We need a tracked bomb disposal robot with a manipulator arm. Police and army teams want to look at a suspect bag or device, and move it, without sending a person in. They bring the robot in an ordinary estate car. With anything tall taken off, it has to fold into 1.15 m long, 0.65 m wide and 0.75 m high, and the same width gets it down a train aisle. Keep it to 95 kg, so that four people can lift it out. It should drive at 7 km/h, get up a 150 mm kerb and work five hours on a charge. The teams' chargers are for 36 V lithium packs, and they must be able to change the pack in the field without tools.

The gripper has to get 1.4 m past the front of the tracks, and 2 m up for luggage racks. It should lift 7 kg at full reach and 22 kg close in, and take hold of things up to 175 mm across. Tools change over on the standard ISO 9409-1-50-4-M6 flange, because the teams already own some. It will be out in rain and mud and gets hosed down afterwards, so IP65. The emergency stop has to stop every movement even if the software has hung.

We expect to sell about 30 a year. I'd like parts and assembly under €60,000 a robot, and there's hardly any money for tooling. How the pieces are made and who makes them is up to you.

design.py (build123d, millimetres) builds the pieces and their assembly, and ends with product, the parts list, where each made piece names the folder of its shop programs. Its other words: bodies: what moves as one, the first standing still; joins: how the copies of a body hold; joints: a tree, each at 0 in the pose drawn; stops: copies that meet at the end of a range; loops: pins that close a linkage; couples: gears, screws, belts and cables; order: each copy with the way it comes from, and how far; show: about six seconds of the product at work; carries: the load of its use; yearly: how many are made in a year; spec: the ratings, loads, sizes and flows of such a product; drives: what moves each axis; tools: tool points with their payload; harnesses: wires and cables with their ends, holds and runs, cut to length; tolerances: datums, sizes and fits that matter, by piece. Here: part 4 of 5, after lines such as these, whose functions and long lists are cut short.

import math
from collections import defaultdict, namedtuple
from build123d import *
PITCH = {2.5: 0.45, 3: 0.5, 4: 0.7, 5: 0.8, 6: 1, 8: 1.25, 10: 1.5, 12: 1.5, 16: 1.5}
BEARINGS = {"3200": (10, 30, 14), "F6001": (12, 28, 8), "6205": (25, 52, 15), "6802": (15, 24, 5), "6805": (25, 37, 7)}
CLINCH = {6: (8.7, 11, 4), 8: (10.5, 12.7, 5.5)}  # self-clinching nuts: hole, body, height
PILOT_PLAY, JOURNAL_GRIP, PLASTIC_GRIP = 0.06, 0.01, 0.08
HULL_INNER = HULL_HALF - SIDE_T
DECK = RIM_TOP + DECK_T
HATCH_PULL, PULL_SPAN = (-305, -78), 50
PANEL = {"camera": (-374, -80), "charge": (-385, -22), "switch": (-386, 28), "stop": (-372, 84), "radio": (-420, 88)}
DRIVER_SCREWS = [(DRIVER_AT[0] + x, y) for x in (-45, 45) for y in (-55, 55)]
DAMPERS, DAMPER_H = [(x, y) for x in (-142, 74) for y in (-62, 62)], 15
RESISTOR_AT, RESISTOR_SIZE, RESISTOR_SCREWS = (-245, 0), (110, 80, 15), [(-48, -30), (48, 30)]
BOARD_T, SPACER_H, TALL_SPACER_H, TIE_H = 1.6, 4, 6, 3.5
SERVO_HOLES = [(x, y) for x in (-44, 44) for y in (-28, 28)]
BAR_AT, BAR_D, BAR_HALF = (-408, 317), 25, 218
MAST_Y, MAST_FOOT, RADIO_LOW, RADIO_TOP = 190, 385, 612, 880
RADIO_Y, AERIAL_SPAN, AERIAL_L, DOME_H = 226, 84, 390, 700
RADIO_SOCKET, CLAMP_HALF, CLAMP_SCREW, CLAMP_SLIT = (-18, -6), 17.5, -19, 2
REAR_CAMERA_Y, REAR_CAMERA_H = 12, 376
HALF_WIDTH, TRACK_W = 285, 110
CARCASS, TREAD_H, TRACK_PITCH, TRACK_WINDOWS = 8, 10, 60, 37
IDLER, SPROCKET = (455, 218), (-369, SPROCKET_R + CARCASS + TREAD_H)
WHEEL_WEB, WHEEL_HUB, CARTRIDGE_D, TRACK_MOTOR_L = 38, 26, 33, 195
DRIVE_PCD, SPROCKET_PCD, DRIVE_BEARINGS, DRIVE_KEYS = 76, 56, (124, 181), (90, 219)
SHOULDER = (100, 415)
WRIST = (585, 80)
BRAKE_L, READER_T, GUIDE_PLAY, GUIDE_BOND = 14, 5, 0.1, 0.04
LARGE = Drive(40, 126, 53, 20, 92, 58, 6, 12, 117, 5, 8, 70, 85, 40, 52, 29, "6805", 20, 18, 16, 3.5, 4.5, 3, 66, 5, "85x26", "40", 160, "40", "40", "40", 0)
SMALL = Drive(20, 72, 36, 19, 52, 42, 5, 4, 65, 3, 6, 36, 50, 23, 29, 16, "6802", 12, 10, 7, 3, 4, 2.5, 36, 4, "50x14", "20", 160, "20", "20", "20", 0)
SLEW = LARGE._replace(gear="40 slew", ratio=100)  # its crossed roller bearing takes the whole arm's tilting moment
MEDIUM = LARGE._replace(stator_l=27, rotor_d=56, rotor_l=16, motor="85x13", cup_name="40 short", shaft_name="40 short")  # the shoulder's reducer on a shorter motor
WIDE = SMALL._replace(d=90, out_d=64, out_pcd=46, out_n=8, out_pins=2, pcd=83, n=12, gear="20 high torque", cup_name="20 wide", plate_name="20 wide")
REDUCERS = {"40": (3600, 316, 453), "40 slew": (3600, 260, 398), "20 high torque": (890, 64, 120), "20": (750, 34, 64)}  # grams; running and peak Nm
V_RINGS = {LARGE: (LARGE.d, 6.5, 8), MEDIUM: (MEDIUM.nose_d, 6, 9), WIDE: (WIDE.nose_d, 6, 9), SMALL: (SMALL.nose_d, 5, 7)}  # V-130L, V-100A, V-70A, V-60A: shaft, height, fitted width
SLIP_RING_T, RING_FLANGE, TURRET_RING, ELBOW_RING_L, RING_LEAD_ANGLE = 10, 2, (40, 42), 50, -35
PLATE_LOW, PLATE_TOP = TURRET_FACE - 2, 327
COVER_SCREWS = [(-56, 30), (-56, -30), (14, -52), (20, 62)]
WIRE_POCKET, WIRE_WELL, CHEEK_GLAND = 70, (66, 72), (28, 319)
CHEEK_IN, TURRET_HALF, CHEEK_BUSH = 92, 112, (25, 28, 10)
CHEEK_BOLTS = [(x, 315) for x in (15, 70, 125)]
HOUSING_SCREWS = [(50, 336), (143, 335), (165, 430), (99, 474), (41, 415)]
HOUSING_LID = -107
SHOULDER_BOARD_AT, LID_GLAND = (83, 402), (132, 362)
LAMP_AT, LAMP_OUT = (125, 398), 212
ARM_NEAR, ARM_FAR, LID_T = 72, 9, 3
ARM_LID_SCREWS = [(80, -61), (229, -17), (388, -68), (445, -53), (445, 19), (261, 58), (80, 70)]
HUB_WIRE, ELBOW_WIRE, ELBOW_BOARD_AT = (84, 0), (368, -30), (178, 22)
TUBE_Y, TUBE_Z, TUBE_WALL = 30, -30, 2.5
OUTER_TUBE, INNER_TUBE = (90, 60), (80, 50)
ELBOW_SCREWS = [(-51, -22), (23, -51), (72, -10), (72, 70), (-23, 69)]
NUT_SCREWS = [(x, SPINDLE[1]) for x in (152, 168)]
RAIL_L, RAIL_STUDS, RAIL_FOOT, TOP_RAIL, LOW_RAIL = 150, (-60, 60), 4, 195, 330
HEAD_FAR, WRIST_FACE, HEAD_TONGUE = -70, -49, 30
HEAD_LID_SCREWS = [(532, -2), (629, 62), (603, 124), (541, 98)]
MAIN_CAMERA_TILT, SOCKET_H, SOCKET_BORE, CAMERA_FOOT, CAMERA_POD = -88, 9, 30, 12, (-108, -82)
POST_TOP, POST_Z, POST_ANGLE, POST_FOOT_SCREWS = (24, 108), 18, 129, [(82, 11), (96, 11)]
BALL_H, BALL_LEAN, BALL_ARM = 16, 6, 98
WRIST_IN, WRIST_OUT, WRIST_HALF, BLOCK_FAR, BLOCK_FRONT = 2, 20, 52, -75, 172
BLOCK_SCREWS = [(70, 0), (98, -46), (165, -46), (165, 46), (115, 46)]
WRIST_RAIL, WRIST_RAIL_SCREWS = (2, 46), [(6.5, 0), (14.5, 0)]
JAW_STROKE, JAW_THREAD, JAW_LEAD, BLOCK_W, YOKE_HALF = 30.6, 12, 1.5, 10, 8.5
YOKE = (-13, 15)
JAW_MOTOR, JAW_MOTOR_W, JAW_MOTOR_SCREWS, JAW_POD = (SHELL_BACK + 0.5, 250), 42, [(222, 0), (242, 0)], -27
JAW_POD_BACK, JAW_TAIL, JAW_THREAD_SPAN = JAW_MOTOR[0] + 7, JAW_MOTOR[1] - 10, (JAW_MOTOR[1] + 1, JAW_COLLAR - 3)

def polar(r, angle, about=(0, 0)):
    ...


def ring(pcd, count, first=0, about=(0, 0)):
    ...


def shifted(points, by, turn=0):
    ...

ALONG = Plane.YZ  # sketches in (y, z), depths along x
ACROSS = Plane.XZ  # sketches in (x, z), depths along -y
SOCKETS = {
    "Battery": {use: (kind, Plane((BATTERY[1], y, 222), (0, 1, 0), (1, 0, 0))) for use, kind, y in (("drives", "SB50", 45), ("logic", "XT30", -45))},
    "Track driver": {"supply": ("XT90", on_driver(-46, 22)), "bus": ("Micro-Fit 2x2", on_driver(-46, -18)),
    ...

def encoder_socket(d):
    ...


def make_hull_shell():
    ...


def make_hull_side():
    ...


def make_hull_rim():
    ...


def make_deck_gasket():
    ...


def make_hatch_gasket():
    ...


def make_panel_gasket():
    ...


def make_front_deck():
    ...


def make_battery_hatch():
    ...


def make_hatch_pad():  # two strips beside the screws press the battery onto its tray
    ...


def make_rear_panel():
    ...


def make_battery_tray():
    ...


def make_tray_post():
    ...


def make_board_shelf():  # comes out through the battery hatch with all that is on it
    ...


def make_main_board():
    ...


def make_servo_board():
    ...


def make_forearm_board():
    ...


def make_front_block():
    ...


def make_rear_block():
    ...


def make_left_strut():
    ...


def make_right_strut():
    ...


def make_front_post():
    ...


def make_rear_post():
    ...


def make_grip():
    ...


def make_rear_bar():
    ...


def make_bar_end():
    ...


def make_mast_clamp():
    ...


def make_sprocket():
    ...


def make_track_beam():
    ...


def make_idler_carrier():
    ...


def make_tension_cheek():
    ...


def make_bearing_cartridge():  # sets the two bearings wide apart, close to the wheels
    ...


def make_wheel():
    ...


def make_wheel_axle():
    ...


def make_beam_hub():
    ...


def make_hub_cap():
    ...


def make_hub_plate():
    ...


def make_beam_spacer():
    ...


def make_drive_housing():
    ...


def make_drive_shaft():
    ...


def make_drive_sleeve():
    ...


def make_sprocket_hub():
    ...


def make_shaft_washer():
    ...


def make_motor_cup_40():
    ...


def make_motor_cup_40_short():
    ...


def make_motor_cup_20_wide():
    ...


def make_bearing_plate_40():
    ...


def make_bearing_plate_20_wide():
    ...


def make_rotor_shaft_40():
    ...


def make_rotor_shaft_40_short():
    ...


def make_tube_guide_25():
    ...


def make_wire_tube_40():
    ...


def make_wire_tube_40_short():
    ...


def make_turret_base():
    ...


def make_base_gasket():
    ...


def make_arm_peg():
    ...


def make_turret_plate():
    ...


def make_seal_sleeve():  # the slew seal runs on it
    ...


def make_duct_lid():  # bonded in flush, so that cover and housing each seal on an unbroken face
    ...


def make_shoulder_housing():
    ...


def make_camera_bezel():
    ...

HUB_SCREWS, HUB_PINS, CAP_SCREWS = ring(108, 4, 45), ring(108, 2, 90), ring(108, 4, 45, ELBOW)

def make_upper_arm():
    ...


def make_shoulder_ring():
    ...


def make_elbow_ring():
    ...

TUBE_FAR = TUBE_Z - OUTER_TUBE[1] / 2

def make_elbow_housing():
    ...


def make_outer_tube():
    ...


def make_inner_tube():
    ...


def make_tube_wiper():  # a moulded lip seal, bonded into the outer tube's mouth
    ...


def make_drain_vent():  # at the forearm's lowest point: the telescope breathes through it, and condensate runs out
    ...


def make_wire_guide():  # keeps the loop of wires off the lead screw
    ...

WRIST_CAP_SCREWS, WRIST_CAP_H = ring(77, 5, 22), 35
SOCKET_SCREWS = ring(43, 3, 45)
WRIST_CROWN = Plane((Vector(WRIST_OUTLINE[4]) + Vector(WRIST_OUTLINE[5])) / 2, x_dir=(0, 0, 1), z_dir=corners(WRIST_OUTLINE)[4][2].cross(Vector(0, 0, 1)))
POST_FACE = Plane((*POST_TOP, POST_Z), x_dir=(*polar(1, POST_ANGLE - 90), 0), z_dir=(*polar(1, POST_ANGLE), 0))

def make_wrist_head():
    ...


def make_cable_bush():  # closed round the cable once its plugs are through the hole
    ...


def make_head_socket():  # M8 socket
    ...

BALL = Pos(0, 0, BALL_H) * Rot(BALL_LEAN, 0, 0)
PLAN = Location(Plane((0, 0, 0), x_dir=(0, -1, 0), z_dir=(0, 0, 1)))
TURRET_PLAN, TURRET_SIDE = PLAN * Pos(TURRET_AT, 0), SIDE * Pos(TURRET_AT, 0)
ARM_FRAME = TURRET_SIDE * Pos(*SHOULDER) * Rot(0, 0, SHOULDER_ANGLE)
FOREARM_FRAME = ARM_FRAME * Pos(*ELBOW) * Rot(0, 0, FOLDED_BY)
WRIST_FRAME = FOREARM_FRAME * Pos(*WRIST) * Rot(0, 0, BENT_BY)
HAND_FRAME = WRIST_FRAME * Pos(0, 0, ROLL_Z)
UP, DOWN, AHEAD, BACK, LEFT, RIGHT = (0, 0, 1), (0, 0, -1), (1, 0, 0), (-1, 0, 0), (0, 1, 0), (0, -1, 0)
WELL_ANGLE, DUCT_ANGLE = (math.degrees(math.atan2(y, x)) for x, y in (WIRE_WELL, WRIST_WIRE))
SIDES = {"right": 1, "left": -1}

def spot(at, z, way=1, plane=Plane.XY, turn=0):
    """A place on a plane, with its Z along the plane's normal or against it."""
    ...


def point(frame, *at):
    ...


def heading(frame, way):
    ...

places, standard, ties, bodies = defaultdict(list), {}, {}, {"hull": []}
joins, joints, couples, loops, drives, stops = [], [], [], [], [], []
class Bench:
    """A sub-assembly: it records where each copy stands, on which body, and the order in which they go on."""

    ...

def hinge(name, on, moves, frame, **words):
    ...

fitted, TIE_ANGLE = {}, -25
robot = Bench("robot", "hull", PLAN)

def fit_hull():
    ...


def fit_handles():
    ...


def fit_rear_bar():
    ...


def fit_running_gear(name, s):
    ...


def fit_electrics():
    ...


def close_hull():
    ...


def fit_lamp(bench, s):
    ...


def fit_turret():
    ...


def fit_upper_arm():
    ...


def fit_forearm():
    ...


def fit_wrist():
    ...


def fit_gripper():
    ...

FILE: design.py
def close_arm():
    robot.body, robot.frame = "wrist", WRIST_FRAME
    robot.put("Wrist cap")
    robot.screws(3, 30, WRIST_CAP_SCREWS, WRIST_OUT + WRIST_CAP_H - 10)
    robot.put("Wrist lid", way=DOWN)
    robot.buttons(4, 10, BLOCK_SCREWS, BLOCK_FAR - LID_T, -1)
    robot.put("Wrist rail", Location(WRIST_CROWN), tuple(WRIST_CROWN.z_dir))
    robot.screws(3, 10, WRIST_RAIL_SCREWS, RAIL_FOOT, 1, WRIST_CROWN)
    post = Location(POST_FACE)
    robot.put("Post foot", way=LEFT)
    robot.screws(4, 16, POST_FOOT_SCREWS, -WRIST_HALF - 7, -1, ACROSS)
    robot.put("Ball arm", post, heading(post, UP))
    robot.put("Gripper camera", post * BALL * Pos(0, 0, BALL_ARM), heading(post * BALL, UP))

    head, face = Bench("head lid", "telescope", FOREARM_FRAME), HEAD_FAR - LID_T
    head.put("Head lid")
    head.put("Camera socket", spot(WRIST, face), DOWN)
    head.buttons(4, 10, shifted(SOCKET_SCREWS, WRIST), HEAD_FAR)
    robot.body, robot.frame = "telescope", FOREARM_FRAME
    robot.take(head, DOWN)
    robot.buttons(4, 10, HEAD_LID_SCREWS, face, -1)
    tilting = [robot.copy(piece, spot(WRIST, face, turn=MAIN_CAMERA_TILT), "main camera") for piece in ("Main camera", "Main camera window", "Main camera cap")]
    camera = robot.step([robot.copy("Main camera base", spot(WRIST, face)), *tilting], DOWN)
    robot.screws(5, 12, [(WRIST[1], face - SOCKET_H / 2)], WRIST[0] + (SOCKET_BORE - PILOT_PLAY) / 2 + 12, 1, ALONG, "Set screw")
    hinge("camera tilt", "telescope", "main camera", FOREARM_FRAME * Pos(*WRIST, face - SOCKET_H / 2), range=[-100 - MAIN_CAMERA_TILT, 100 - MAIN_CAMERA_TILT])
    drives.append({"joint": "camera tilt", "by": camera[:2], "rated": 1, "peak": 2, "speed": 60})  # on the wrist's axis, so it can follow the jaws

    robot.body = "forearm"
    robot.put("Elbow lid", way=DOWN)
    robot.buttons(4, 10, ELBOW_SCREWS, TUBE_FAR - LID_T, -1)
    robot.body, robot.frame = "upper arm", ARM_FRAME
    robot.put("Upper arm lid", way=DOWN)
    robot.buttons(4, 10, ARM_LID_SCREWS, ARM_FAR - LID_T, -1)
    robot.put("Elbow cap")
    robot.screws(4, 35, CAP_SCREWS, ARM_NEAR + 27)
    robot.put("Shoulder hub")
    robot.screws(4, 20, HUB_SCREWS, CHEEK_IN - 7)

    cheek, lid = Bench("cheek", "turret", TURRET_SIDE), Bench("shoulder lid", "turret", TURRET_SIDE)
    cheek.put("Cheek bush", spot(SHOULDER, CHEEK_IN), DOWN, join=(cheek.put("Turret cheek"), "press"))
    fit_lamp(cheek, 1)
    cheek.put("Gland", spot(CHEEK_GLAND, TURRET_HALF))
    lid.put("Shoulder lid")
    fit_lamp(lid, -1)
    lid.put("Gland", spot(LID_GLAND, -TURRET_HALF, -1), DOWN)
    lid.board("Servo board", spot(SHOULDER_BOARD_AT, HOUSING_LID, turn=90), SERVO_HOLES)
    robot.body, robot.frame = "turret", TURRET_SIDE
    robot.take(cheek)
    robot.screws(6, 25, CHEEK_BOLTS, TURRET_HALF - 7)
    robot.take(lid, DOWN)
    robot.buttons(4, 12, HOUSING_SCREWS, -TURRET_HALF, -1)
    robot.frame = TURRET_PLAN
    robot.put("Turret cover", path=[(0, 0, 1), (-150, 0, 0)])
    robot.buttons(4, 10, COVER_SCREWS, PLATE_TOP + LID_T)


def fit_mast():
    robot.body, robot.frame = "hull", PLAN * Pos(BAR_AT[0], 0)
    robot.put("Rear camera", Pos(0, REAR_CAMERA_Y, REAR_CAMERA_H))
    mast = Bench("mast", "hull", robot.frame)
    ferrule = mast.put("Mast ferrule", Pos(0, MAST_Y, MAST_FOOT))
    tube = mast.put("Mast", Pos(0, MAST_Y), join=(ferrule, "glue"))
    mast.put("Radio", Pos(0, RADIO_Y), join=(tube, "clamp"))  # the radio's own split clamp is drawn as a closed socket
    mast.put("Dome camera", spot((RADIO_Y, DOME_H), 30, 1, ALONG), AHEAD)
    mast.several("Aerial", [(0, RADIO_Y + s * AERIAL_SPAN / 2) for s in (1, -1)], RADIO_TOP)
    robot.take(mast)
    robot.screws(6, 25, [(MAST_Y, MAST_FOOT - 20)], -CLAMP_HALF, -1, ALONG)
    robot.frame = PLAN
    robot.put("Straight plug", spot(PANEL["camera"], DECK + 12), travel=20)
    robot.put("Angled plug", spot(PANEL["radio"], DECK + 12, turn=150), path=[(0, 0, 8), (-80, 0, 0)])
    robot.put("Straight plug", Pos(BAR_AT[0], RADIO_Y) * spot(RADIO_SOCKET, RADIO_LOW, -1), DOWN, 20)


fit_hull()
fit_handles()
for side_name, side_sign in SIDES.items():
    fit_running_gear(side_name, side_sign)
fit_electrics()
fit_rear_bar()
close_hull()
fit_turret()
fit_upper_arm()
fit_forearm()
fit_wrist()
fit_gripper()
close_arm()
fit_mast()


# ---------------------------------------------------------------- wiring, inside the covers
# Rails
#   BATTERY      36 V, fused 4 A, takes 2.6: the pack's small outlet -> main board J1 -> main switch -> both 5 A converters; the charger feeds it through a diode
#   +36V_DRIVES  36 V, 50 A: the pack's large outlet -> contactor -> track driver, and main board J7; the brake chopper (on at 45 V) is fused 10 A
#   +36V         36 V, fused 20 A -> arm bus, through the turret's slip ring; all seven motors at their ratings and five brakes take 18 A
#                on each servo board: bridge 10 A, brake 1 A, forearm 15 A (through the elbow's slip ring)
#                on the forearm board: wrist 7.5 A; spindle 5 A, for a peak of 4.1 A on a flat pack; on the wrist board: jaws 5 A, for a peak of 2.9 A
#   +12V_HULL    12 V 5 A, takes 3.1: fused for the radio 3 A, and for the computer, the rear camera and the stop loop 2 A each
#   +12V         12 V 5 A, fused 5 A, takes 3 -> arm bus: gate drivers; cameras and lamps each have a resettable fuse of 2 A, the accessory socket one of 1.1 A
#   +3V3         3.3 V, 0.1 A on each board with a controller, and 0.16 A on the wrist's with its two axes: controller, stop gates, Hall sensors, encoders, and the main board's tilt sensor
#   The main board's blade fuses are reached through the battery hatch, the forearm board's behind the elbow lid
# Drivers
#   track motors and their brakes: track driver, by the phase and sensor leads
#   turret, shoulder and elbow motors, brakes and encoders: J3 of servo boards 1, 3 and 2; wrist and roll: J2 and J3 of the wrist board
#   spindle, camera tilt and jaw motors have their drivers built in: J4 and J6 of the forearm board, and J4 of the wrist board through the hand's slip ring
# Stop loop
#   +12V_HULL -> the brake resistor's thermostat -> stop button -> ARMED, which feeds the contactor's coil, the precharge, the track driver's safe stop input
#   and a gate in each joint's ENABLE and RELEASE. Without it all bridges are off and all brakes shut, whatever the controllers do; the lead screws hold by themselves
#   On the forearm board ARMED also holds on a switch in the 12 V of J6: without it the main camera's tilt drive stops, and the main and gripper cameras go dark
#   The contactor is closed only once its mirror contact shows it open and the precharge has brought the drives within 3 V of the pack
# CAN, video and the radio link are balanced, each on a twisted pair of its own; Hall and encoder leads are screened. Screens end on GND pins
ARM_POWER, FOREARM_POWER = ["+36V", "GND"], ["+36V_FOREARM", "GND"]
ARM_BUS = ["+12V", "CANH", "VIDEO1_P", "VIDEO2_P", "GND", "GND", "CANL", "VIDEO1_N", "VIDEO2_N", "ARMED"]
WRIST_BUS = ["+36V_WRIST", "+12V", "CANH", "GND", "ARMED", "CANL"]
TRACK_PINS = ["CANH", "GND", "CANL", "ARMED"]
CONTACTOR_PINS, RESISTOR_PINS, THERMOSTAT_PINS = ["ARMED", "COIL", "OPENED", "GND"], ["+36V_DUMP", "DUMP"], ["+12V_STOP", "COOL"]
AXIS_PINS = ["+36V_AXIS", "GND", "CANH", "CANL"]
ACCESSORY_PINS = ["+12V_ACCESSORY", "GND", "CANH", "CANL"]
CAMERA_PINS = ["+12V_CAMERA", "GND", "VIDEO1_P", "VIDEO1_N"]
MAIN_CAMERA_PINS = ["+12V_CAMERA", "GND", "VIDEO2_P", "VIDEO2_N", "CANH", "CANL"]
COMPUTER_PINS = ["+12V_COMPUTER", "CANH", "LINK_P", "VIDEO1_P", "VIDEO2_P", "VIDEO3_P", "GND", "CANL", "LINK_N", "VIDEO1_N", "VIDEO2_N", "VIDEO3_N"]
DRIVE_LEADS = {"stator": ["U#", "V#", "W#", "HALL_U#", "HALL_V#", "HALL_W#", "+3V3", "GND"], "brake": ["+36V_BRAKE", "BRAKE#"], "encoder": ["+3V3", "GND", "CLOCK#", "DATA#"]}
PANEL_LEADS = {"switch": ["FUSED", "SWITCHED"], "charge": ["CHARGE", "GND"], "stop": ["COOL", "ARMED"], "camera": ["+12V_REAR", "GND", "VIDEO3_P", "VIDEO3_N"],
               "radio": ["+12V_RADIO", "GND", "LINK_P", "LINK_N"]}
PAIRS = {"CANH": "CANL", **{f"{name}_P": f"{name}_N" for name in ("VIDEO1", "VIDEO2", "VIDEO3", "LINK")}}
CAN_PAIR, SCREENED_PAIR = {"kind": "2x0.14 PTFE twisted pair robot cable", "d": 1.6}, {"kind": "2x0.08 PTFE screened twisted pair robot cable", "d": 1.8}
COLOURS = {"+36V": "red", "+12V": "orange", "+3V3": "pink", "GND": "black", "HALL": "grey", "U": "brown", "V": "blue", "W": "violet", "BATTERY": "red"}
MAIN, FORE_BOARD, HAND_BOARD = "Main board-1", "Forearm board-1", "Wrist board-1"
TURRET_BOARD, ELBOW_BOARD, SHOULDER_BOARD = "Servo board-1", "Servo board-2", "Servo board-3"
THREADED, TWISTING = {"fitted_in_place": True}, "PTFE flex"
harnesses = []


def pins_of(leads, axis=""):
    return [net.replace("#", str(axis)) for nets in leads.values() for net in nets]


def header(board, ref, **words):
    return {"board": board, "ref": ref, **words}


def terminal(on, by, frame, at, out, row=None, **words):
    return {"on": on, "by": by, "at": point(frame, *at), "out": heading(frame, Vector(out).normalized()), **({"row": heading(frame, row)} if row else {}), **words}


def socket(piece, name, **words):
    kind, face = SOCKETS[piece][name]
    return terminal(f"{piece}-1", kind, places[piece][0] * Location(face), (0, 0, 0), UP, AHEAD, **words)


def place_of(copy):
    piece, number = copy.rsplit("-", 1)
    return places[piece][int(number) - 1]


def hold(frame, at, along, **words):
    return {**words, "at": point(frame, *at), "along": heading(frame, Vector(along).normalized())}


def tied(bundle, *names, **words):
    return {name: hold(place_of(ties[name]), (0, 0, TIE_H + bundle / 2), AHEAD, tie=ties[name], **words) for name in names}


def gland(copy):
    return hold(place_of(copy), (0, 0, 6), UP, by=copy)


def lead(piece, at, out):
    return terminal(f"{piece}-1", "lead", places[piece][0], at, out)


def inline(kind, at, out, first, second):
    """Both halves of a plug pair in the wrist head; first and second: their harnesses' ends."""
    return [{"by": kind, "body": "telescope", "at": point(FOREARM_FRAME, *at), "out": heading(FOREARM_FRAME, Vector(out).normalized() * way),
             "row": heading(FOREARM_FRAME, Vector(UP).cross(Vector(out)).normalized()), "mates": mate, "after": "@wrist"} for way, mate in ((-1, second), (1, first))]


def led(frame, *points):
    return [point(frame, *at) for at in points]


def wire(net, start, end, gauge, amps, kind="PTFE"):
    colour = next((c for name, c in COLOURS.items() if net.startswith(name)), "blue")
    return [net, start, end, f"AWG{gauge} {kind} {colour}", amps]


def link(start, start_pins, end, end_pins, power, without=(), kind="PTFE"):
    """Joins like nets of two ends; power: the gauge and amps of the nets that carry current."""
    wires, cables = [], []
    for net in dict.fromkeys(net for net in end_pins if net and net not in (*without, *PAIRS.values())):
        if net in PAIRS:
            cores = [[core, str(start_pins.index(core) + 1), str(end_pins.index(core) + 1), colour, 0.05] for core, colour in ((net, "yellow"), (PAIRS[net], "green"))]
            cables.append({**(CAN_PAIR if net == "CANH" else SCREENED_PAIR), "from": start, "to": end, "cores": cores})
        else:
            wires.append(wire(net, f"{start}.{start_pins.index(net) + 1}", f"{end}.{end_pins.index(net) + 1}", *power.get(net, (26 if net == "ARMED" else 28, 0.05)), kind))
    return wires, cables


def supply(start, end, nets, *size, **words):
    """Two ends with the same pins, of which the first and GND carry the current."""
    return link(start, nets, end, nets, dict.fromkeys((nets[0], "GND"), size), **words)


def fanned(leads, power, axis=""):
    """From one plug to several ends; power: for each end, how many of its first pins carry current, their gauge and amps."""
    links, skipped = [], []
    for end in leads:
        nets, (count, *size) = pins_of({end: leads[end]}, axis), power.get(end, (0,))
        links.append(link("plug", skipped + nets, end, nets, dict.fromkeys(nets[:count], size)))
        skipped += [None] * len(nets)
    return links


def cable(kind, d, start, end, nets, amps, first=1, end_first=1):
    """Its cores take the pins in turn, from `first` at its start and `end_first` at its end; the first two carry the amps."""
    colours = ("brown", "blue", "white", "black", "grey", "pink", "violet")
    cores = [[net, str(first + k), str(end_first + k), colours[k], amps if k < 2 else 0.05] for k, net in enumerate(nets)]
    return [], [{"kind": kind, "d": d, "from": start, "to": end, "cores": cores}]


def harness(name, after, ends, runs, *links, **words):
    harnesses.append({"name": name, "after": after, "ends": ends, "runs": runs, "wires": [w for wires, _ in links for w in wires],
                      "cables": [c for _, cables in links for c in cables], **words})


def bus_ends(board, refs, side="", **words):
    return {use + side: header(board, ref, **words) for use, ref in zip(("power", "signals"), refs)}


def ring_bus(power, gauge, amps, signal_amps, without=()):
    """The arm bus between a board's two plugs and the leads of a slip ring."""
    return (link("power", power, "ring", power, dict.fromkeys(power, (gauge, amps))),
            link("signals", ARM_BUS, "ring", [None] * len(power) + ARM_BUS, dict.fromkeys(("+12V", "GND"), (22, signal_amps)), without))


def wire_hull():
    shelf, contactor = "@board shelf", places["Contactor"][0]
    studs = {name: terminal("Contactor-1", "ring M5", contactor, (0, y, z), out, UP) for name, y, z, out in (("line", 11, 48, BACK), ("load", -11, 48, AHEAD), ("feed", -11, 49.5, BACK))}
    heavy = [("BATTERY_DRIVES", "pack.1", "line.1", 10, 46), ("+36V_DRIVES", "load.1", "driver.1", 10, 28), ("GND", "pack.2", "splice.1", 10, 46), ("GND", "splice.1", "driver.2", 10, 28),
             ("+36V_DRIVES", "feed.1", "arm.1", 12, 18), ("GND", "splice.1", "arm.2", 12, 18)]
    harness("Drive supply", shelf, {"pack": socket("Battery", "drives", after="Battery-1"), "driver": socket("Track driver", "supply"), **studs,
                                    "arm": header(MAIN, "J7"), "splice": hold(PLAN, (-23, 36, 200), (1, 0, -1.5), by="splice")},
            [["pack", 135, *led(PLAN, (-22, 66, 190)), "line"], ["pack", 55, "splice"], ["splice", 180, *led(PLAN, (25, 14, 168), (80, 12, 160)), "driver"],
             ["load", 90, *led(PLAN, (85, 27, 148)), "driver"], ["feed", 80, *led(PLAN, (-16, 38, 152)), "arm"], ["splice", 90, "arm"]],
            ([wire(*row, "silicone") for row in heavy], []))
    harness("Logic supply", shelf, {"pack": socket("Battery", "logic", after="Battery-1"), "plug": header(MAIN, "J1")},
            [{"via": ["pack", 150, *led(PLAN, (-45, -36, 190)), "plug"], "cover": "braid"}], supply("pack", "plug", ["BATTERY", "GND"], 20, 4))
    harness("Track bus", shelf, {"driver": socket("Track driver", "bus"), "plug": header(MAIN, "J2")},
            [{"via": ["driver", 95, *led(PLAN, (88, -2, 122)), "bus", 100, *led(PLAN, (-14, 11, 128)), "plug"], "cover": "braid"}],
            link("driver", TRACK_PINS, "plug", TRACK_PINS, {"GND": (26, 0.05)}), holds=tied(3.2, "bus"))
    harness("Contactor coil", shelf, {"coil": lead("Contactor", (-20, 0, 28), BACK), "plug": header(MAIN, "J3")}, [["coil", 55, "plug"]],
            link("coil", CONTACTOR_PINS, "plug", CONTACTOR_PINS, dict.fromkeys(CONTACTOR_PINS[:2], (22, 0.25))))
    for name, ref, y, nets, size in (("Brake resistor", "J9", 25, RESISTOR_PINS, (16, 5)), ("Thermostat", "J10", 8, THERMOSTAT_PINS, (22, 0.3))):
        harness(name, shelf, {"plug": header(MAIN, ref), "unit": lead("Brake resistor", (RESISTOR_SIZE[0] / 2, y, 9), AHEAD)},
                [["unit", 75, *led(PLAN, (-172, y + 6, 115)), "plug"]], link("plug", nets, "unit", nets, dict.fromkeys(nets, size)))
    harness("Computer", shelf, {"unit": socket("Computer", "all"), "plug": header(MAIN, "J5")}, [["unit", 110, *led(PLAN, (2, -40, 152)), "plug"]],
            supply("unit", "plug", COMPUTER_PINS, 22, 0.9))
    for name, s in SIDES.items():
        motor, front, near, far = f"Track motor-{1 + (s < 0)}", SPROCKET[0] + TRACK_MOTOR_L, f"{name} motor", f"{name} driver"
        phases, sensors = ([f"{net}_{name.upper()}" for net in nets] for nets in ("UVW", ("BRAKE_A", "BRAKE_B", "HALL_U", "HALL_V", "HALL_W", "+5V", "GND")))
        harness(f"{name.title()} track motor", ties[far], {"motor": terminal(motor, "lead", PLAN, (front, -s * 102, SPROCKET[1] + 6), AHEAD),
                                                           **{use: socket("Track driver", f"{name} {use}") for use in ("phases", "sensors")}},
                [["motor", 95, near, 130, far, 125, "phases"], [far, 150, "sensors"]], link("motor", phases, "phases", phases, dict.fromkeys(phases, (12, 14)), kind="silicone"),
                cable("7x0.14 screened cable", 4.6, "motor", "sensors", sensors, 0.3, first=4), holds=tied(10, near, far))
    fittings = {"switch": ("Main switch-1", "screw", 34), "stop": ("Stop button-1", "screw", 32), "charge": ("Charge inlet-1", "solder", 12),
                "camera": ("Panel socket-1", "solder", 12), "radio": ("Panel socket-2", "solder", 12)}
    harness("Rear panel", "@rear panel", {"plug": header(MAIN, "J4"), **{use: terminal(on, by, PLAN, (*PANEL[use], DECK - depth), DOWN, AHEAD, pitch=3, after="Socket cap-1")
                                                                         for use, (on, by, depth) in fittings.items()}},
            [{"via": ["plug", 150, *led(PLAN, (-140, 72, 145), (-160, 106, 168)), "middle", 65, "rear", 85, "fork"], "cover": "braid"},
             ["fork", 70, "stop"], ["fork", 120, "radio"], ["fork", 130, *led(PLAN, (-375, 60, 182)), "switch"],
             ["fork", 160, *led(PLAN, (-420, 75, 190)), "tail", 95, "charge"], ["tail", 150, "camera"]],
            *fanned(PANEL_LEADS, {"switch": (2, 20, 2.6), "charge": (2, 20, 4), "stop": (2, 22, 0.3), "camera": (2, 22, 0.4), "radio": (2, 22, 1.4)}),
            holds={**tied(6.5, "middle", "rear"), **tied(3.8, "tail", after=ties["tail"]), "fork": hold(PLAN, (-335, 107, 186), BACK)})
    harness("Rear camera", "Straight plug-1", {"plug": terminal("Panel socket-1", "M12 4", places["Straight plug"][0], (0, 0, 36), UP, drawn="Straight plug-1"),
                                               "camera": terminal("Rear camera-1", "lead", places["Rear camera"][0], (12, -42, 0), DOWN)},
            [["plug", 100, "camera"]], cable("4x0.25 screened cable", 4.6, "plug", "camera", PANEL_LEADS["camera"], 0.4))
    harness("Radio", "Straight plug-2", {"plug": terminal("Panel socket-2", "M12 4", places["Angled plug"][0], (22, 0, 15), AHEAD, drawn="Angled plug-1"),
                                         "radio": terminal("Radio-1", "M12 4", places["Straight plug"][1], (0, 0, 36), UP, drawn="Straight plug-2")},
            [["plug", 350, *led(PLAN, (-468, 122, 340), (-462, 150, 450)), "radio"]], cable("4x0.34 screened cable", 6, "plug", "radio", PANEL_LEADS["radio"], 1.4))
    harness("Dome camera", "Straight plug-2", {"plug": socket("Radio", "dome"), "camera": terminal("Dome camera-1", "lead", places["Dome camera"][0], (0, -52, 6), RIGHT)},
            [["camera", 150, *led(places["Radio"][0], (36, 0, RADIO_LOW - 30), (18, 18, RADIO_LOW - 58)), "plug"]],
            cable("4x0.14 screened cable", 4, "plug", "camera", ["+12V_RADIO", "GND", "VIDEO5_P", "VIDEO5_N"], 0.35))


def wire_drive(joint, after, plug, trunk, fork, tails, amps, axis=1, **words):
    """The leads of a drive meet at `fork` (out, aside, behind the encoder) and run on to their board; amps: of a phase at rated torque."""
    d, frame, winding, stopper, reader = fitted[joint]
    (kind, face), pins, small = encoder_socket(d), pins_of(DRIVE_LEADS, axis), d.motor == SMALL.motor
    phases, halls, coil, position = pins[:3], pins[3:8], pins[8:10], pins[10:]
    ends = {"plug": {**plug, **THREADED}, "stator": terminal(winding, "lead", frame, (d.lead_r, 0, -d.stator_top - d.stator_l), DOWN),
            "brake": terminal(stopper, "solder", frame, (*polar(d.brake_d / 2 - 4, -20), -d.brake_end), DOWN, LEFT, pitch=2.5),
            "encoder": terminal(reader, kind, place_of(reader) * Location(face), (0, 0, 0), UP, AHEAD, after=reader, **THREADED)}
    through_cup, *outside = (["fork", length, end] for end, length in zip(DRIVE_LEADS, tails))
    harness(f"{joint.title()} drive", after, ends, [{"via": ["plug", *trunk, "fork"], **words}, {"via": through_cup, "cover": "braid"}, *outside],
            link("plug", pins, "stator", phases, dict.fromkeys(phases, (22 if small else 20, amps))),
            link("plug", pins, "brake", coil, dict.fromkeys(coil, (26, 0.3 if small else 0.4))),
            cable("5x0.08 PTFE screened cable", 2.3, "plug", "stator", halls, 0.05, first=4, end_first=4),
            cable("4x0.08 PTFE screened cable", 2.1, "plug", "encoder", position, 0.05, first=11),
            holds={"fork": hold(frame, (*fork[:2], -d.end - fork[2]), fork[3])})


BUS_IN, BUS_OUT = ("J8", "J1"), ("J9", "J2")


def wire_turret():
    harness("Hull bus", "Front deck-1", {**bus_ends(MAIN, ("J8", "J6"), " from"), **bus_ends(TURRET_BOARD, BUS_IN, " to")},
            [{"via": ["from", 130, *led(PLAN, (-5, -68, 178)), "to"], "cover": "braid"}, ["power from", 95, "from"], ["signals from", 55, "from"], ["power to", 40, "to"], ["signals to", 55, "to"]],
            supply("power from", "power to", ARM_POWER, 12, 18), supply("signals from", "signals to", ARM_BUS, 22, 3),
            holds={"from": hold(PLAN, (-45, -14, 158), (0.2, -1, 0.4)), "to": hold(PLAN, (10, -48, 220), UP)})
    wire_drive("turret", TURRET_BOARD, header(TURRET_BOARD, "J3"), [95], (85, -15, -10, (1, 0, 1)), (65, 60, 70), 4.4)
    harness("Turret ring", TURRET_BOARD, {**bus_ends(TURRET_BOARD, BUS_OUT), "ring": lead("Turret slip ring", (*polar(TURRET_RING[0] / 2, -20), -25), (*polar(1, -20), 0))},
            [["ring", 115, "fork"], ["power", 32, "fork"], ["signals", 48, "fork"]], *ring_bus(ARM_POWER, 12, 14, 2.9), holds={"fork": hold(TURRET_PLAN, (-95, 18, 225), DOWN)})
    harness("Turret bus", "@turret", {**bus_ends(SHOULDER_BOARD, BUS_IN, keyed="label", **THREADED), "ring": lead("Turret slip ring rotor", (0, 0, 8), UP)},
            [{"via": ["ring", 285, *led(TURRET_PLAN, (0, 0, 300), (*polar(52, WELL_ANGLE), 319)), *led(TURRET_SIDE, (66, 335, -72)), "well"], "cover": "braid"},
             ["power", 80, "well"], ["signals", 100, "well"]],
            *ring_bus(ARM_POWER, 12, 14, 2.9), holds=tied(6.6, "well"))
    wire_drive("shoulder", "@turret", header(SHOULDER_BOARD, "J3"), [175, *led(TURRET_SIDE, (150, 420, -80), (115, 425, -73))], (47, -18, 12, RIGHT), (50, 22, 50), 4.5)
    harness("Drive camera", "@turret", {"plug": header(SHOULDER_BOARD, "J4"), "camera": terminal("Drive camera-1", "lead", places["Drive camera"][0], (0, 0, -18), DOWN)},
            [["camera", 100, *led(TURRET_SIDE, (100, 358, -70)), "plug"]], supply("plug", "camera", CAMERA_PINS, 26, 0.2))
    ways = {"Right": ("@cheek", "J6", [175, *led(TURRET_SIDE, (40, 360, 195)), "gland", 320, *led(TURRET_PLAN, (28, -20, 320), (27, 12, 322), (55, 52, 318)),
                                       *led(TURRET_SIDE, (70, 345, -68), (50, 390, -66))]),
            "Left": (SHOULDER_BOARD, "J7", [170, *led(TURRET_SIDE, (72, 368, -205), (115, 355, -165)), "gland", 80, *led(TURRET_SIDE, (122, 378, -82))])}
    for k, (name, (after, ref, way)) in enumerate(ways.items(), 1):
        harness(f"{name} lamp", after, {"plug": header(SHOULDER_BOARD, ref, **THREADED), "lamp": terminal(f"Lamp-{k}", "lead", places["Lamp"][k - 1], (-26, 0, 0), BACK)},
                [["lamp", *way, "plug"]], cable("2x0.14 PUR cable", 3.4, "plug", "lamp", ["+12V_LAMPS", "LAMPS"], 0.5), holds={"gland": gland(f"Gland-{k}")})


def wire_arm():
    # The shoulder and the wrist twist their wires, which are fine-stranded and tied down with the joint at mid-range: 680 and 900 degrees a metre
    harness("Shoulder bus", "@upper arm", {**bus_ends(SHOULDER_BOARD, BUS_OUT, " from", **THREADED), **bus_ends(ELBOW_BOARD, BUS_IN, " to")},
            [["shoulder", 205, *led(ARM_FRAME, (0, 0, -40), (0, 0, 60)), "hub"], {"via": ["hub", 75, *led(ARM_FRAME, (*HUB_WIRE, 66)), "to"], "cover": "braid"},
             ["power from", 110, *led(TURRET_SIDE, (70, 450, -66), (100, 462, -76)), "shoulder"], ["signals from", 130, *led(TURRET_SIDE, (72, 420, -72), (100, 462, -80)), "shoulder"],
             ["power to", 62, *led(ARM_FRAME, (110, 10, 17), (128, 10, 13)), "to"], ["signals to", 60, "to"]],
            supply("power from", "power to", ARM_POWER, 12, 10.5, kind=TWISTING), supply("signals from", "signals to", ARM_BUS, 22, 1.6, without=["VIDEO1_P"], kind=TWISTING),
            holds={**tied(6.2, "shoulder", "hub"), "to": hold(ARM_FRAME, (92, 6, 35), (1, 0.5, -1.5))})
    wire_drive("elbow", ELBOW_BOARD, header(ELBOW_BOARD, "J3"), [300, *led(ARM_FRAME, (245, 20, 22), (345, -15, 45), (368, -24, 68), (395, -20, 80), (440, -15, 80))],
               (64, 2, -14, (1, -0.5, 0.3)), (37, 38, 39), 3.6, cover="ties")
    forearm_bus = ring_bus(FOREARM_POWER, 16, 6.7, 1.5, ["VIDEO1_P"])
    harness("Elbow ring", ELBOW_BOARD, {**bus_ends(ELBOW_BOARD, ("J5", "J2"), keyed="label"),
                                        "ring": lead("Elbow slip ring", (*polar(30, RING_LEAD_ANGLE), -3.5), (*polar(1, RING_LEAD_ANGLE), 0))},
            [["power", 135, *led(ARM_FRAME, (215, 42, 20)), "arm"], ["signals", 140, *led(ARM_FRAME, (210, 0, 20)), "arm"],
             ["arm", 160, *led(ARM_FRAME, (345, -22, 50), (368, -33, 68)), "duct", 105, *led(ARM_FRAME, (462, -22, 84)), "ring"]], *forearm_bus, holds=tied(5.4, "arm", "duct"))
    harness("Forearm bus", FORE_BOARD, {**bus_ends(FORE_BOARD, ("J1", "J2"), **THREADED), "ring": lead("Elbow slip ring rotor", (0, 0, ELBOW_RING_L + 8.2), UP)},
            [["ring", 85, "fork"], ["power", 42, "fork"], ["signals", 55, "fork"]], *forearm_bus, holds={"fork": hold(FOREARM_FRAME, (0, 0, -28), DOWN)})
    harness("Spindle", "Spindle motor-1", {"plug": header(FORE_BOARD, "J4"), "motor": socket("Spindle motor", "all")},
            [["plug", 70, *led(FOREARM_FRAME, (-30, 30, -51), (-38, 40, -38)), "motor"]], supply("plug", "motor", AXIS_PINS, 22, 1.7))
    harness("Accessory", "Spindle motor-1", {"plug": header(FORE_BOARD, "J5"), "outlet": terminal("Panel socket-3", "solder", places["Panel socket"][2], (0, 0, -12), DOWN, AHEAD, pitch=3)},
            [["plug", 60, "outlet"]], supply("plug", "outlet", ACCESSORY_PINS, 26, 0.5))


def wire_wrist():
    """The telescope's loop is tied to its guide before the tubes go over it; it unplugs behind the elbow lid and the head lid."""
    to_wrist, from_loop = inline("Nano-Fit 2x3", (592, 43, -62), AHEAD, "Telescope loop.wrist out", "Wrist lead.loop")
    to_camera, at_socket = inline("Micro-Fit 2x3", (548, 70, -62), (0.3, 1, 0), "Telescope loop.camera out", "Head socket.loop")
    power = {WRIST_BUS[0]: (20, 5), "GND": (20, 5), "+12V": (24, 0.1)}
    harness("Telescope loop", ties["loop"], {"wrist": header(FORE_BOARD, "J3"), "camera": header(FORE_BOARD, "J6"), "wrist out": to_wrist, "camera out": to_camera},
            [["wrist", 45, "root"], ["camera", 85, "root"],
             {"via": ["root", 65, *led(FOREARM_FRAME, (98, 12, -32)), "guide", 115, "lane", 120, "turn", 70, *led(FOREARM_FRAME, (388, 13, -40.5)), "loop",
                      555, *led(FOREARM_FRAME, *((*polar(30, turn, (224, 31)), -47) for turn in (270, 225, 180, 135, 90)), (440, 56, -47)), "bush"], "cover": "braid"},
             ["bush", 70, *led(FOREARM_FRAME, (554, 30, -56)), "wrist out"], ["bush", 42, "camera out"]],
            link("wrist", WRIST_BUS, "wrist out", WRIST_BUS, power, kind=TWISTING), supply("camera", "camera out", MAIN_CAMERA_PINS, 26, 0.9, kind=TWISTING),
            holds={**tied(5.6, "root", "guide", "lane", "turn", "loop"), "bush": hold(places["Cable bush"][0], (0, 0, -2.5), UP, by="Cable bush-1", after="Cable bush-1")})
    harness("Wrist lead", "@wrist", {"loop": from_loop, "plug": header(HAND_BOARD, "J1", **THREADED)},
            [["loop", 265, *led(FOREARM_FRAME, (622, 66, -63), (604, 80, -65), (*WRIST, -45), (*WRIST, 34)), *led(WRIST_FRAME, (14, -5, 49)), "wrist", 125,
              *led(WRIST_FRAME, (107, -30, 10), (98, -24, -20)), "plug"]], link("loop", WRIST_BUS, "plug", WRIST_BUS, power, kind=TWISTING), holds=tied(3.6, "wrist"))
    harness("Head socket", "Cable bush-1", {"loop": {**at_socket, **THREADED}, "socket": lead("Head socket", (0, 0, -5), DOWN)},
            [["loop", 38, "socket"]], supply("loop", "socket", MAIN_CAMERA_PINS, 26, 0.9))
    harness("Main camera", "Main camera-1", {"head": socket("Head socket", "all"), "camera": socket("Main camera base", "arm")},
            [["head", 185, *led(FOREARM_FRAME, (475, 158, -68), (420, 115, -80)), "camera"]], cable("6x0.14 screened cable", 4.4, "head", "camera", MAIN_CAMERA_PINS, 0.9))
    wire_drive("wrist", HAND_BOARD, header(HAND_BOARD, "J2"), [120, *led(WRIST_FRAME, (103, -22, -11), (109, -26, 10), (92, -20, 29))],
               (52, 9, -7, (1, 0.25, 0)), (43, 45, 36), 1.7)
    wire_drive("hand roll", "@hand roll drive", header(HAND_BOARD, "J3", keyed="its leads reach no other socket"), [130, *led(HAND_FRAME, (132, 33, -14), (134, 14, -33), (120, -2, -34))],
               (17, -30, -9, (1, 0.55, 0)), (51, 28, 53), 1, axis=2)
    harness("Slip ring", "@hand roll drive", {"plug": header(HAND_BOARD, "J4"), "ring": terminal("Slip ring-1", "lead", places["Slip ring"][0], (0, -SMALL.reader_d / 2, -5), RIGHT)},
            [["ring", 95, *led(HAND_FRAME, (93, 14, -31), (94, 24, 0)), "plug"]], supply("plug", "ring", AXIS_PINS, 22, 1.7))
    harness("Jaws", "@gripper base", {"ring": terminal("Slip ring rotor-1", "lead", places["Slip ring rotor"][0], (0, 0, 8), UP), "motor": socket("Jaw motor", "all", **THREADED)},
            [["ring", 180, *led(HAND_FRAME, (184, 0, 0), (197, 0, 11), (200, 13, 0), (200, 0, -12)), "motor"]], supply("ring", "motor", AXIS_PINS, 22, 1.7))
    harness("Gripper camera", "Main camera-1", {"plug": socket("Main camera base", "second"), "camera": terminal("Gripper camera-1", "lead", places["Gripper camera"][0], (21, 0, 34), (44, 0, 26))},
            [["camera", 485, *led(FOREARM_FRAME, (810, 230, -40), (640, 230, -80)), "plug"]],
            cable("4x0.14 screened robot cable", 4, "plug", "camera", ["+12V_CAMERA", "GND", "VIDEO4_P", "VIDEO4_N"], 0.2))


wire_hull()
wire_turret()
wire_arm()
wire_wrist()

# ---------------------------------------------------------------- the product
TAN, BLACK, ANODISED, SILVER = "#b3a089 paint", "#202124 paint", "#202124 anodised", "aluminium"
BAR, SHEET, PROFILE = "aluminium 6061-T6", "aluminium 5052-H32", "aluminium 6063-T6"


def made(material, finish, *names):
    return {name: {"folder": name.lower().replace(" ", "_"), "material": material, "finish": finish} for name in names}


def thread(m, points, z0, z1, plane=Plane.XY, male=False, pitch=None):
    return [{"male": male, "d": m, "pitch": pitch or PITCH[m], "from": point(Location(plane), *at, z0), "to": point(Location(plane), *at, z1)} for at in points]


def bought(name, grams, finish=BLACK, material="aluminium", threads=None):
    return {"bought": name, "grams": grams, "finish": finish, "material": material, **({"threads": threads} if threads else {})}


def drive_pieces(d, motor_grams, torque, brake_grams, brake_torque):
    gear_grams, running, peak = REDUCERS[d.gear]
    gear = f"hollow strain wave reducer size {d.size}, {d.d} x {d.length}, {d.ratio}:1, {running} Nm running, {peak} Nm peak, with sealed crossed roller bearing"
    motor, bore = f"frameless brushless motor {d.motor}, 36 V, {torque} Nm, with Hall sensors", BEARINGS[d.bearing][0]
    stopper, reader = f"spring-applied brake 36 V, {brake_torque} Nm, {d.brake_d} x {BRAKE_L}", f"hollow absolute encoder {d.reader_d} mm, SSI, 3.3 V"
    return {
        **made(BAR, SILVER, f"Motor cup {d.cup_name}", f"Bearing plate {d.plate_name}"),
        **made("phenolic laminate", "brown plastic", f"Wire tube {d.shaft_name}"),
        **made("phosphor bronze", "bronze", f"Tube guide {bore}"),
        **made("stainless steel 303", "stainless steel", f"Rotor shaft {d.shaft_name}"),
        f"Reducer case {d.gear}": bought(gear, 0.52 * gear_grams, "blackened steel", "steel"),
        f"Reducer output {d.gear}": bought(gear, 0.42 * gear_grams, "steel", "steel", thread(d.out_m, d.out_holes, 0, -2 * d.out_m)),
        f"Wave generator {d.gear}": bought(gear, 0.06 * gear_grams, "steel", "steel"),
        f"Stator {d.motor}": bought(motor, 0.75 * motor_grams, "copper", "steel"),
        f"Rotor {d.motor}": bought(motor, 0.25 * motor_grams, "steel", "steel"),
        f"Brake {bore}": bought(stopper, brake_grams, "blackened steel", "steel", thread(2.5, d.reader_holes, -BRAKE_L, 6 - BRAKE_L)),
        f"Brake hub {bore}": bought(stopper, bore, "steel", "steel"),
        f"Encoder {bore}": bought(reader, d.reader_d ** 2 // 220),
        f"Encoder ring {bore}": bought(reader, d.tube_d // 2, "steel", "steel"),
    }


CENTRE = [(0, 0)]
TRACK_MOTOR = "right-angle servo gearmotor 36 V 500 W, 16:1, hollow shaft, with brake and Hall sensors"
SPINDLE_DRIVE = "servo gearmotor 36 V 50 W with CAN driver and multi-turn absolute encoder, stainless Tr12x2 lead screw and nut"
JAW_DRIVE = "flat servo gearmotor 36 V 50 W, 3 Nm at 120 rpm, with CAN driver and multi-turn absolute encoder"
SLIP_RINGS = {"Slip ring": ("flange slip ring, 4 ways, 60 V 5 A", 18, 8),  # grams of the fixed and the turning part
              "Elbow slip ring": ("flanged capsule slip ring for CAN and video, 60 V, 2 ways 15 A and 8 ways 5 A", 40, 15),
              "Turret slip ring": ("flange slip ring for CAN and video, 60 V, 2 ways 25 A and 10 ways 5 A", 110, 40)}
MAIN_CAMERA = "zoom camera with servo tilt drive 1 Nm and switched input for a second camera, 12 V 9 W, CAN, balanced video, IP67"
LAMP, STOP = "LED lamp 12 V 6 W, IP67", "latching emergency stop button 22 mm, 60 V 3 A, IP67"
pieces = {
    **made(SHEET, TAN, "Hull shell", "Hull side", "Hull rim", "Front deck", "Battery hatch", "Rear panel", "Left strut", "Right strut",
           "Shoulder lid", "Shoulder ring", "Upper arm lid", "Elbow ring", "Wrist lid"),
    **made(SHEET, ANODISED, "Turret cover", "Duct lid", "Elbow lid", "Head lid"),
    **made(SHEET, SILVER, "Battery tray", "Board shelf", "Wire guide"),
    **made(BAR, TAN, "Turret base", "Turret cheek", "Shoulder housing", "Camera bezel", "Upper arm", "Elbow housing",
           "Wrist plate", "Wrist block", "Tool flange", "Mast ferrule"),
    **made(BAR, ANODISED, "Front block", "Rear block", "Front post", "Rear post", "Grip", "Rear bar", "Bar end", "Mast clamp", "Mast",
           "Track beam", "Idler carrier", "Sprocket", "Beam hub", "Hub cap", "Beam spacer", "Drive housing", "Arm peg", "Turret plate",
           "Lamp foot", "Wrist head", "Post foot", "Camera socket", "Bearing cartridge", "Shoulder hub", "Accessory rail", "Gripper base", "Gripper shell", "Palm"),
    **made(BAR, SILVER, "Tray post", "Lamp knuckle", "Seal sleeve", "Wrist rail"),
    **made(PROFILE, TAN, "Outer tube"),
    **made(PROFILE, ANODISED, "Inner tube"),
    **made("aluminium 7075-T6", ANODISED, "Finger"),
    **made("stainless steel 304", "stainless steel", "Tension cheek", "Hub plate", "Rocker link", "Pad shim"),
    **made("stainless steel 303", "stainless steel", "Wheel axle", "Drive sleeve", "Sprocket hub", "Shaft washer"),
    **made("alloy steel 42CrMo4", "nickel", "Link pin"),
    **made("alloy steel 42CrMo4", "zinc steel", "Drive shaft", "Crank shaft", "Crank link"),  # all 42CrMo4 is bought quenched and tempered
    **made("alloy steel 42CrMo4", "steel", "Jaw screw", "Crank lever", "Yoke block"),
    **made("phosphor bronze", "bronze", "Yoke"),
    **made("acetal (POM)", "black plastic", "Wheel", "Slide pad", "Mouth pad", "Pad peg", "Rest pad"),
    **made("PA12", "black plastic", "Elbow cap", "Wrist cap"),
    **made("rubber NBR", "black rubber", "Finger pad", "Tube wiper"),
    **made("foam", "black foam", "Hatch pad", "Deck gasket", "Hatch gasket", "Panel gasket", "Base gasket"),  # closed-cell EPDM
    **made("FR4", "green plastic", "Main board", "Servo board", "Forearm board", "Wrist board"),
    **drive_pieces(SLEW, 670, 2.9, 420, 3.2), **drive_pieces(LARGE, 670, 2.9, 420, 3.2), **drive_pieces(MEDIUM, 400, 1.65, 420, 3.2),
    **drive_pieces(WIDE, 135, 0.5, 150, 1.2), **drive_pieces(SMALL, 135, 0.5, 150, 1.2),
    **{f"Joint seal {d.cup_name}": bought("V-ring seal for a {} mm shaft, {} high, fitted {} wide".format(*sizes), d.size // 3, "black rubber", "rubber NBR")
       for d, sizes in V_RINGS.items()},
    **standard,
    **{f"Bearing {number} {part}": {"bought": f"BEARING {number}"} for number in ("6205", "6802", "6805") for part in ("inner", "outer")},
    **{f"Bearing {number} {part}": bought(name, share * grams, "steel", "steel") for part, share in (("inner", 1), ("outer", 2))
       for number, name, grams in (("F6001", "flanged ball bearing F6001-2RS", 7.5), ("3200", "double row angular contact ball bearing 3200-2RS", 17))},
    "Clinch nut M6": {"bought": "CLINCH M6"}, "Stud M10x25": {"bought": "STUD M10x25"},
    "Clinch nut M8": bought("self-clinching nut M8", 4, "zinc steel", "steel", thread(8, CENTRE, CLINCH[8][2], -0.9)),
    "Flange nut": bought("all-metal flange lock nut DIN 6927 M8", 9, "zinc steel", "steel", thread(8, CENTRE, 0, 9.4)),
    "Stud M4x12": {"bought": "STUD M4x12"}, "Lock nut M4": {"bought": "ISO10511 M4"}, "Lock nut M6": {"bought": "ISO7040 M6"},
    "Nut M8": {"bought": "ISO4032 M8"}, "Washer M5": {"bought": "ISO7089 M5"}, "Pin clip": {"bought": "DIN6799 5"},
    "Wide washer M4": bought("wide washer 4.3 x 12 x 1", 1, "stainless steel", "stainless steel"),
    "Key 8x7x25": bought("parallel key DIN 6885 A 8 x 7 x 25", 10, "steel", "steel"),
    "Thick washer M5": bought("washer DIN 7349 5.3 x 15 x 2", 2.4, "zinc steel", "steel"),
    "Lever pin": bought("hardened dowel pin ISO 8734 6 x 26", 6, "steel", "steel"),
    "Crank bush": bought("sintered bronze bush 10 x 12 x 8", 2, "bronze", "bronze"),
    "Cheek bush": bought("polymer plain bush 25 x 28 x 10", 2, "grey plastic", "PA66"),
    "Slew seal": bought("radial lip seal 110 x 130 x 8", 45, "black rubber", "rubber NBR"),
    **{piece + part: bought(name, grams, "black plastic", "PBT") for piece, (name, *masses) in SLIP_RINGS.items() for part, grams in zip(("", " rotor"), masses)},
    "Shaft seal": bought("radial lip seal 35 x 52 x 7", 12, "black rubber", "rubber NBR"),
    "Tube plug": bought("ribbed plug for a tube 25 x 3", 4, "black plastic", "LDPE"),
    "Tie mount": bought("adhesive cable tie mount 10 x 10", 0.3, "black plastic", "PA6"),
    "Board spacer": bought("nylon spacer 6 x 3.2 x 4", 0.1, "white plastic", "PA6"),

    "Tall board spacer": bought("nylon spacer 6 x 3.2 x 6", 0.15, "white plastic", "PA6"),
    "Cable bush": bought("split strain relief bush for a 16 mm hole", 2, "black plastic", "PA6"),
    "Track": bought(f"corded rubber track belt {TRACK_W} x {TRACK_PITCH} x {TRACK_WINDOWS}", 3700, "black rubber", "rubber NR"),
    "Track motor": bought(TRACK_MOTOR, 3700, threads=thread(6, ring(DRIVE_PCD, 4, 45), HULL_INNER, HULL_INNER - 14)),
    "Track motor output": bought(TRACK_MOTOR, 400, "steel", "steel"),
    "Spindle motor": bought(SPINDLE_DRIVE, 380),
    "Lead screw": bought(SPINDLE_DRIVE, 250, "stainless steel", "stainless steel"),
    "Lead nut": bought(SPINDLE_DRIVE, 90, "bronze", "bronze", thread(4, NUT_SCREWS, TUBE_WALL - TUBE_Y - INNER_TUBE[0] / 2, TUBE_WALL + 10 - TUBE_Y - INNER_TUBE[0] / 2, ACROSS)),
    "Jaw motor": bought(JAW_DRIVE, 370, threads=[hole for s in (1, -1) for hole in thread(3, JAW_MOTOR_SCREWS, s * JAW_MOTOR_W / 2, s * (JAW_MOTOR_W / 2 - 7))]),
    "Jaw motor shaft": bought(JAW_DRIVE, 10, "steel", "steel"),
    "Track driver": bought("two-channel brushless motor driver 60 V 2 x 40 A with isolated CAN, brake outputs and a safe stop input that cuts bridges and brakes", 450,
                           threads=thread(5, DRIVER_SCREWS, 0, 11)),
    "Computer": bought("embedded computer and video server 12 V 10 W, three balanced video inputs", 220, SILVER),
    "Brake resistor": bought("flat aluminium-housed brake resistor 2.2 ohms, 5 kJ a pulse, with thermostat", 280, SILVER, threads=thread(4, RESISTOR_SCREWS, 0, 9)),
    "Contactor": bought("sealed contactor 60 V 100 A with mirror contact, coil 12 V 3 W", 180, "black plastic", "PBT"),
    "Battery": bought("lithium-ion battery pack 36 V 35 Ah with protection and thermistor, outlets fused 50 A and 5 A", 6500, "black plastic", "PC-ABS"),
    "Damper": bought("rubber mount 15 x 15, M4 both ends", 8, "black rubber", "rubber NR", thread(4, CENTRE, 0, 6.5) + thread(4, CENTRE, DAMPER_H, DAMPER_H - 6.5)),
    "Main switch": bought("rotary main switch 60 V 10 A, IP67", 110, "black plastic", "PA6", thread(22, CENTRE, 0, -12, male=True, pitch=1)),
    "Stop button": bought(STOP, 25, "yellow plastic", "PA6", thread(22, CENTRE, 0, -12, male=True, pitch=1)),
    "Stop knob": bought(STOP, 14, "red plastic", "PA6"),
    "Panel socket": bought("M12 panel socket, IP67", 20, "nickel", "brass", thread(16, CENTRE, 0, -12, male=True, pitch=1.5) + thread(12, CENTRE, 12, 4, pitch=1)),
    "Panel nut M22": bought("panel nut M22x1", 6, "nickel", "brass", thread(22, CENTRE, 0, 4, pitch=1)),
    "Panel nut M16": bought("panel nut M16x1.5", 4, "nickel", "brass", thread(16, CENTRE, 0, 4, pitch=1.5)),
    "Charge inlet": bought("M17 power inlet with pins, IP67", 30, "nickel", "brass", thread(16, CENTRE, 0, -12, male=True, pitch=1.5) + thread(17, CENTRE, 16, 5, male=True, pitch=1)),
    "Socket cap": bought("M17 sealing cap", 15, "nickel", "aluminium", thread(17, CENTRE, 7, 16, pitch=1)),
    "Outlet cap": bought("M12 sealing cap", 4, "black plastic", "PA6", thread(12, CENTRE, 0, -7, male=True, pitch=1)),
    "Straight plug": bought("M12 plug, straight", 15, "black plastic", "TPU", thread(12, CENTRE, 0, -7, male=True, pitch=1)),
    "Angled plug": bought("M12 plug, angled", 18, "black plastic", "TPU", thread(12, CENTRE, 0, -7, male=True, pitch=1)),
    "Gland": bought("cable gland M8", 6, "black plastic", "PA6", thread(8, CENTRE, 0, -5, male=True)),
    "Vent": bought("membrane vent M12x1.5", 30, "stainless steel", "stainless steel", thread(12, CENTRE, 0, -8, male=True)),
    "Drain vent": bought("high-flow breather drain M12x1.5, IP66", 10, "stainless steel", "stainless steel", thread(12, CENTRE, 0, -4, male=True)),
    "Head socket": bought("M8 panel socket with leads, IP67", 6, "nickel", "brass", thread(8, CENTRE, 0, -5, male=True)),
    "Thumb screw": bought("knurled thumb screw M5x10", 12, "blackened steel", "stainless steel", thread(5, CENTRE, 0, -10, male=True)),
    "Hatch pull": bought("bridge handle 50 mm", 18, "black plastic", "PA6", thread(4, [(-PULL_SPAN / 2, 0), (PULL_SPAN / 2, 0)], 0, 9)),
    "Blanking plug": bought("blanking plug 6 mm", 0.5, "black plastic", "PA6"),
    "Bar mount": bought("ball mount with clamp for a 25 mm bar", 220, threads=thread(6, CENTRE, REAR_CAMERA_H - BAR_AT[1], REAR_CAMERA_H - BAR_AT[1] + 7, male=True)),
    "Ball arm": bought("double ball arm 115 mm, M6 studs", 90, threads=thread(6, CENTRE, 0, -9, male=True) + thread(6, CENTRE, BALL_ARM, BALL_ARM + 7, Plane(BALL), male=True)),
    "Rear camera": bought("camera with lamps 12 V 4 W, IP67", 200, threads=thread(6, CENTRE, 0, 9)),
    "Gripper camera": bought("wide-angle camera 12 V 2 W, IP67", 110, threads=thread(6, CENTRE, 0, 9)),
    "Drive camera": bought("flange camera 12 V 2 W, IP67", 45),
    "Dome camera": bought("dome camera 12 V 4 W, IP67", 320, "#2c2e30 plastic", "PC", thread(30, CENTRE, 0, -8, male=True, pitch=1.5)),
    "Main camera base": bought(MAIN_CAMERA, 90),
    "Main camera": bought(MAIN_CAMERA, 560),
    "Main camera window": bought(MAIN_CAMERA, 20, "#1c4f8c plastic", "glass"),
    "Main camera cap": bought(MAIN_CAMERA, 20, SILVER),
    "Lamp": bought(LAMP, 190, threads=thread(8, CENTRE, TURRET_HALF + 40 - LAMP_OUT, TURRET_HALF + 60 - LAMP_OUT)),
    "Lamp lens": bought(LAMP, 10, "chrome", "PC"),
    "Radio": bought("data and video radio 12 V 12 W with mast clamp, IP67", 1600, "#3c3d38 paint", threads=thread(30, [(0, DOME_H)], 30, 20, ALONG, pitch=1.5)
                    + thread(16, [(0, AERIAL_SPAN / 2), (0, -AERIAL_SPAN / 2)], RADIO_TOP, RADIO_TOP + 12, male=True, pitch=1.058)
                    + thread(12, [RADIO_SOCKET], RADIO_LOW, RADIO_LOW + 8, pitch=1)),
    "Aerial": bought("rod aerial, type N plug", 140, "black plastic", "GRP", thread(16, CENTRE, 0, 13, pitch=1.058)),
}
pieces["Jaw screw"]["threads"] = thread(JAW_THREAD, CENTRE, *JAW_THREAD_SPAN, male=True)
pieces["Yoke"]["threads"] = thread(JAW_THREAD, CENTRE, *YOKE, ALONG)


def copies(piece, shape):
    return [place * shape for place in places[piece]]


if __name__ == "__main__":
    assembly = Compound(children=[
        *copies("Hull shell", make_hull_shell()),  # Hull shell
        *copies("Hull side", make_hull_side()),  # Hull side
        *copies("Hull rim", make_hull_rim()),  # Hull rim
        *copies("Front block", make_front_block()),  # Front block
        *copies("Right strut", make_right_strut()),  # Right strut
        *copies("Rear block", make_rear_block()),  # Rear block
        *copies("Front post", make_front_post()),  # Front post
        *copies("Grip", make_grip()),  # Grip
        *copies("Rear post", make_rear_post()),  # Rear post
        *copies("Left strut", make_left_strut()),  # Left strut
        *copies("Beam hub", make_beam_hub()),  # Beam hub
        *copies("Beam spacer", make_beam_spacer()),  # Beam spacer
        *copies("Drive housing", make_drive_housing()),  # Drive housing
        *copies("Drive sleeve", make_drive_sleeve()),  # Drive sleeve
        *copies("Drive shaft", make_drive_shaft()),  # Drive shaft
        *copies("Sprocket hub", make_sprocket_hub()),  # Sprocket hub
        *copies("Sprocket", make_sprocket()),  # Sprocket
        *copies("Shaft washer", make_shaft_washer()),  # Shaft washer
        *copies("Track beam", make_track_beam()),  # Track beam
        *copies("Idler carrier", make_idler_carrier()),  # Idler carrier
        *copies("Tension cheek", make_tension_cheek()),  # Tension cheek
        *copies("Bearing cartridge", make_bearing_cartridge()),  # Bearing cartridge
        *copies("Wheel", make_wheel()),  # Wheel
        *copies("Wheel axle", make_wheel_axle()),  # Wheel axle
        *copies("Hub cap", make_hub_cap()),  # Hub cap
        *copies("Hub plate", make_hub_plate()),  # Hub plate
        *copies("Tray post", make_tray_post()),  # Tray post
        *copies("Board shelf", make_board_shelf()),  # Board shelf
        *copies("Main board", make_main_board()),  # Main board
        *copies("Deck gasket", make_deck_gasket()),  # Deck gasket
        *copies("Hatch gasket", make_hatch_gasket()),  # Hatch gasket
        *copies("Panel gasket", make_panel_gasket()),  # Panel gasket
        *copies("Rear panel", make_rear_panel()),  # Rear panel
        *copies("Rear bar", make_rear_bar()),  # Rear bar
        *copies("Bar end", make_bar_end()),  # Bar end
        *copies("Mast clamp", make_mast_clamp()),  # Mast clamp
        *copies("Battery tray", make_battery_tray()),  # Battery tray
        *copies("Battery hatch", make_battery_hatch()),  # Battery hatch
        *copies("Hatch pad", make_hatch_pad()),  # Hatch pad
        *copies("Front deck", make_front_deck()),  # Front deck
        *copies("Turret base", make_turret_base()),  # Turret base
        *copies("Base gasket", make_base_gasket()),  # Base gasket
        *copies("Motor cup 40", make_motor_cup_40()),  # Motor cup 40
        *copies("Rotor shaft 40", make_rotor_shaft_40()),  # Rotor shaft 40
        *copies("Bearing plate 40", make_bearing_plate_40()),  # Bearing plate 40
        *copies("Tube guide 25", make_tube_guide_25()),  # Tube guide 25
        *copies("Wire tube 40", make_wire_tube_40()),  # Wire tube 40
        *copies("Motor cup 40 short", make_motor_cup_40_short()),  # Motor cup 40 short
        *copies("Rotor shaft 40 short", make_rotor_shaft_40_short()),  # Rotor shaft 40 short
        *copies("Wire tube 40 short", make_wire_tube_40_short()),  # Wire tube 40 short
        *copies("Motor cup 20 wide", make_motor_cup_20_wide()),  # Motor cup 20 wide
        *copies("Bearing plate 20 wide", make_bearing_plate_20_wide()),  # Bearing plate 20 wide
        *copies("Servo board", make_servo_board()),  # Servo board
        *copies("Arm peg", make_arm_peg()),  # Arm peg
        *copies("Turret plate", make_turret_plate()),  # Turret plate
        *copies("Seal sleeve", make_seal_sleeve()),  # Seal sleeve
        *copies("Duct lid", make_duct_lid()),  # Duct lid
        *copies("Shoulder housing", make_shoulder_housing()),  # Shoulder housing
        *copies("Camera bezel", make_camera_bezel()),  # Camera bezel
        *copies("Upper arm", make_upper_arm()),  # Upper arm
        *copies("Shoulder ring", make_shoulder_ring()),  # Shoulder ring
        *copies("Elbow ring", make_elbow_ring()),  # Elbow ring
        *copies("Elbow housing", make_elbow_housing()),  # Elbow housing
        *copies("Forearm board", make_forearm_board()),  # Forearm board
        *copies("Drain vent", make_drain_vent()),  # Drain vent
        *copies("Wire guide", make_wire_guide()),  # Wire guide
        *copies("Outer tube", make_outer_tube()),  # Outer tube
        *copies("Inner tube", make_inner_tube()),  # Inner tube
        *copies("Tube wiper", make_tube_wiper()),  # Tube wiper
        *copies("Wrist head", make_wrist_head()),  # Wrist head
        *copies("Head socket", make_head_socket()),  # Head socket
        *copies("Cable bush", make_cable_bush()),  # Cable bush
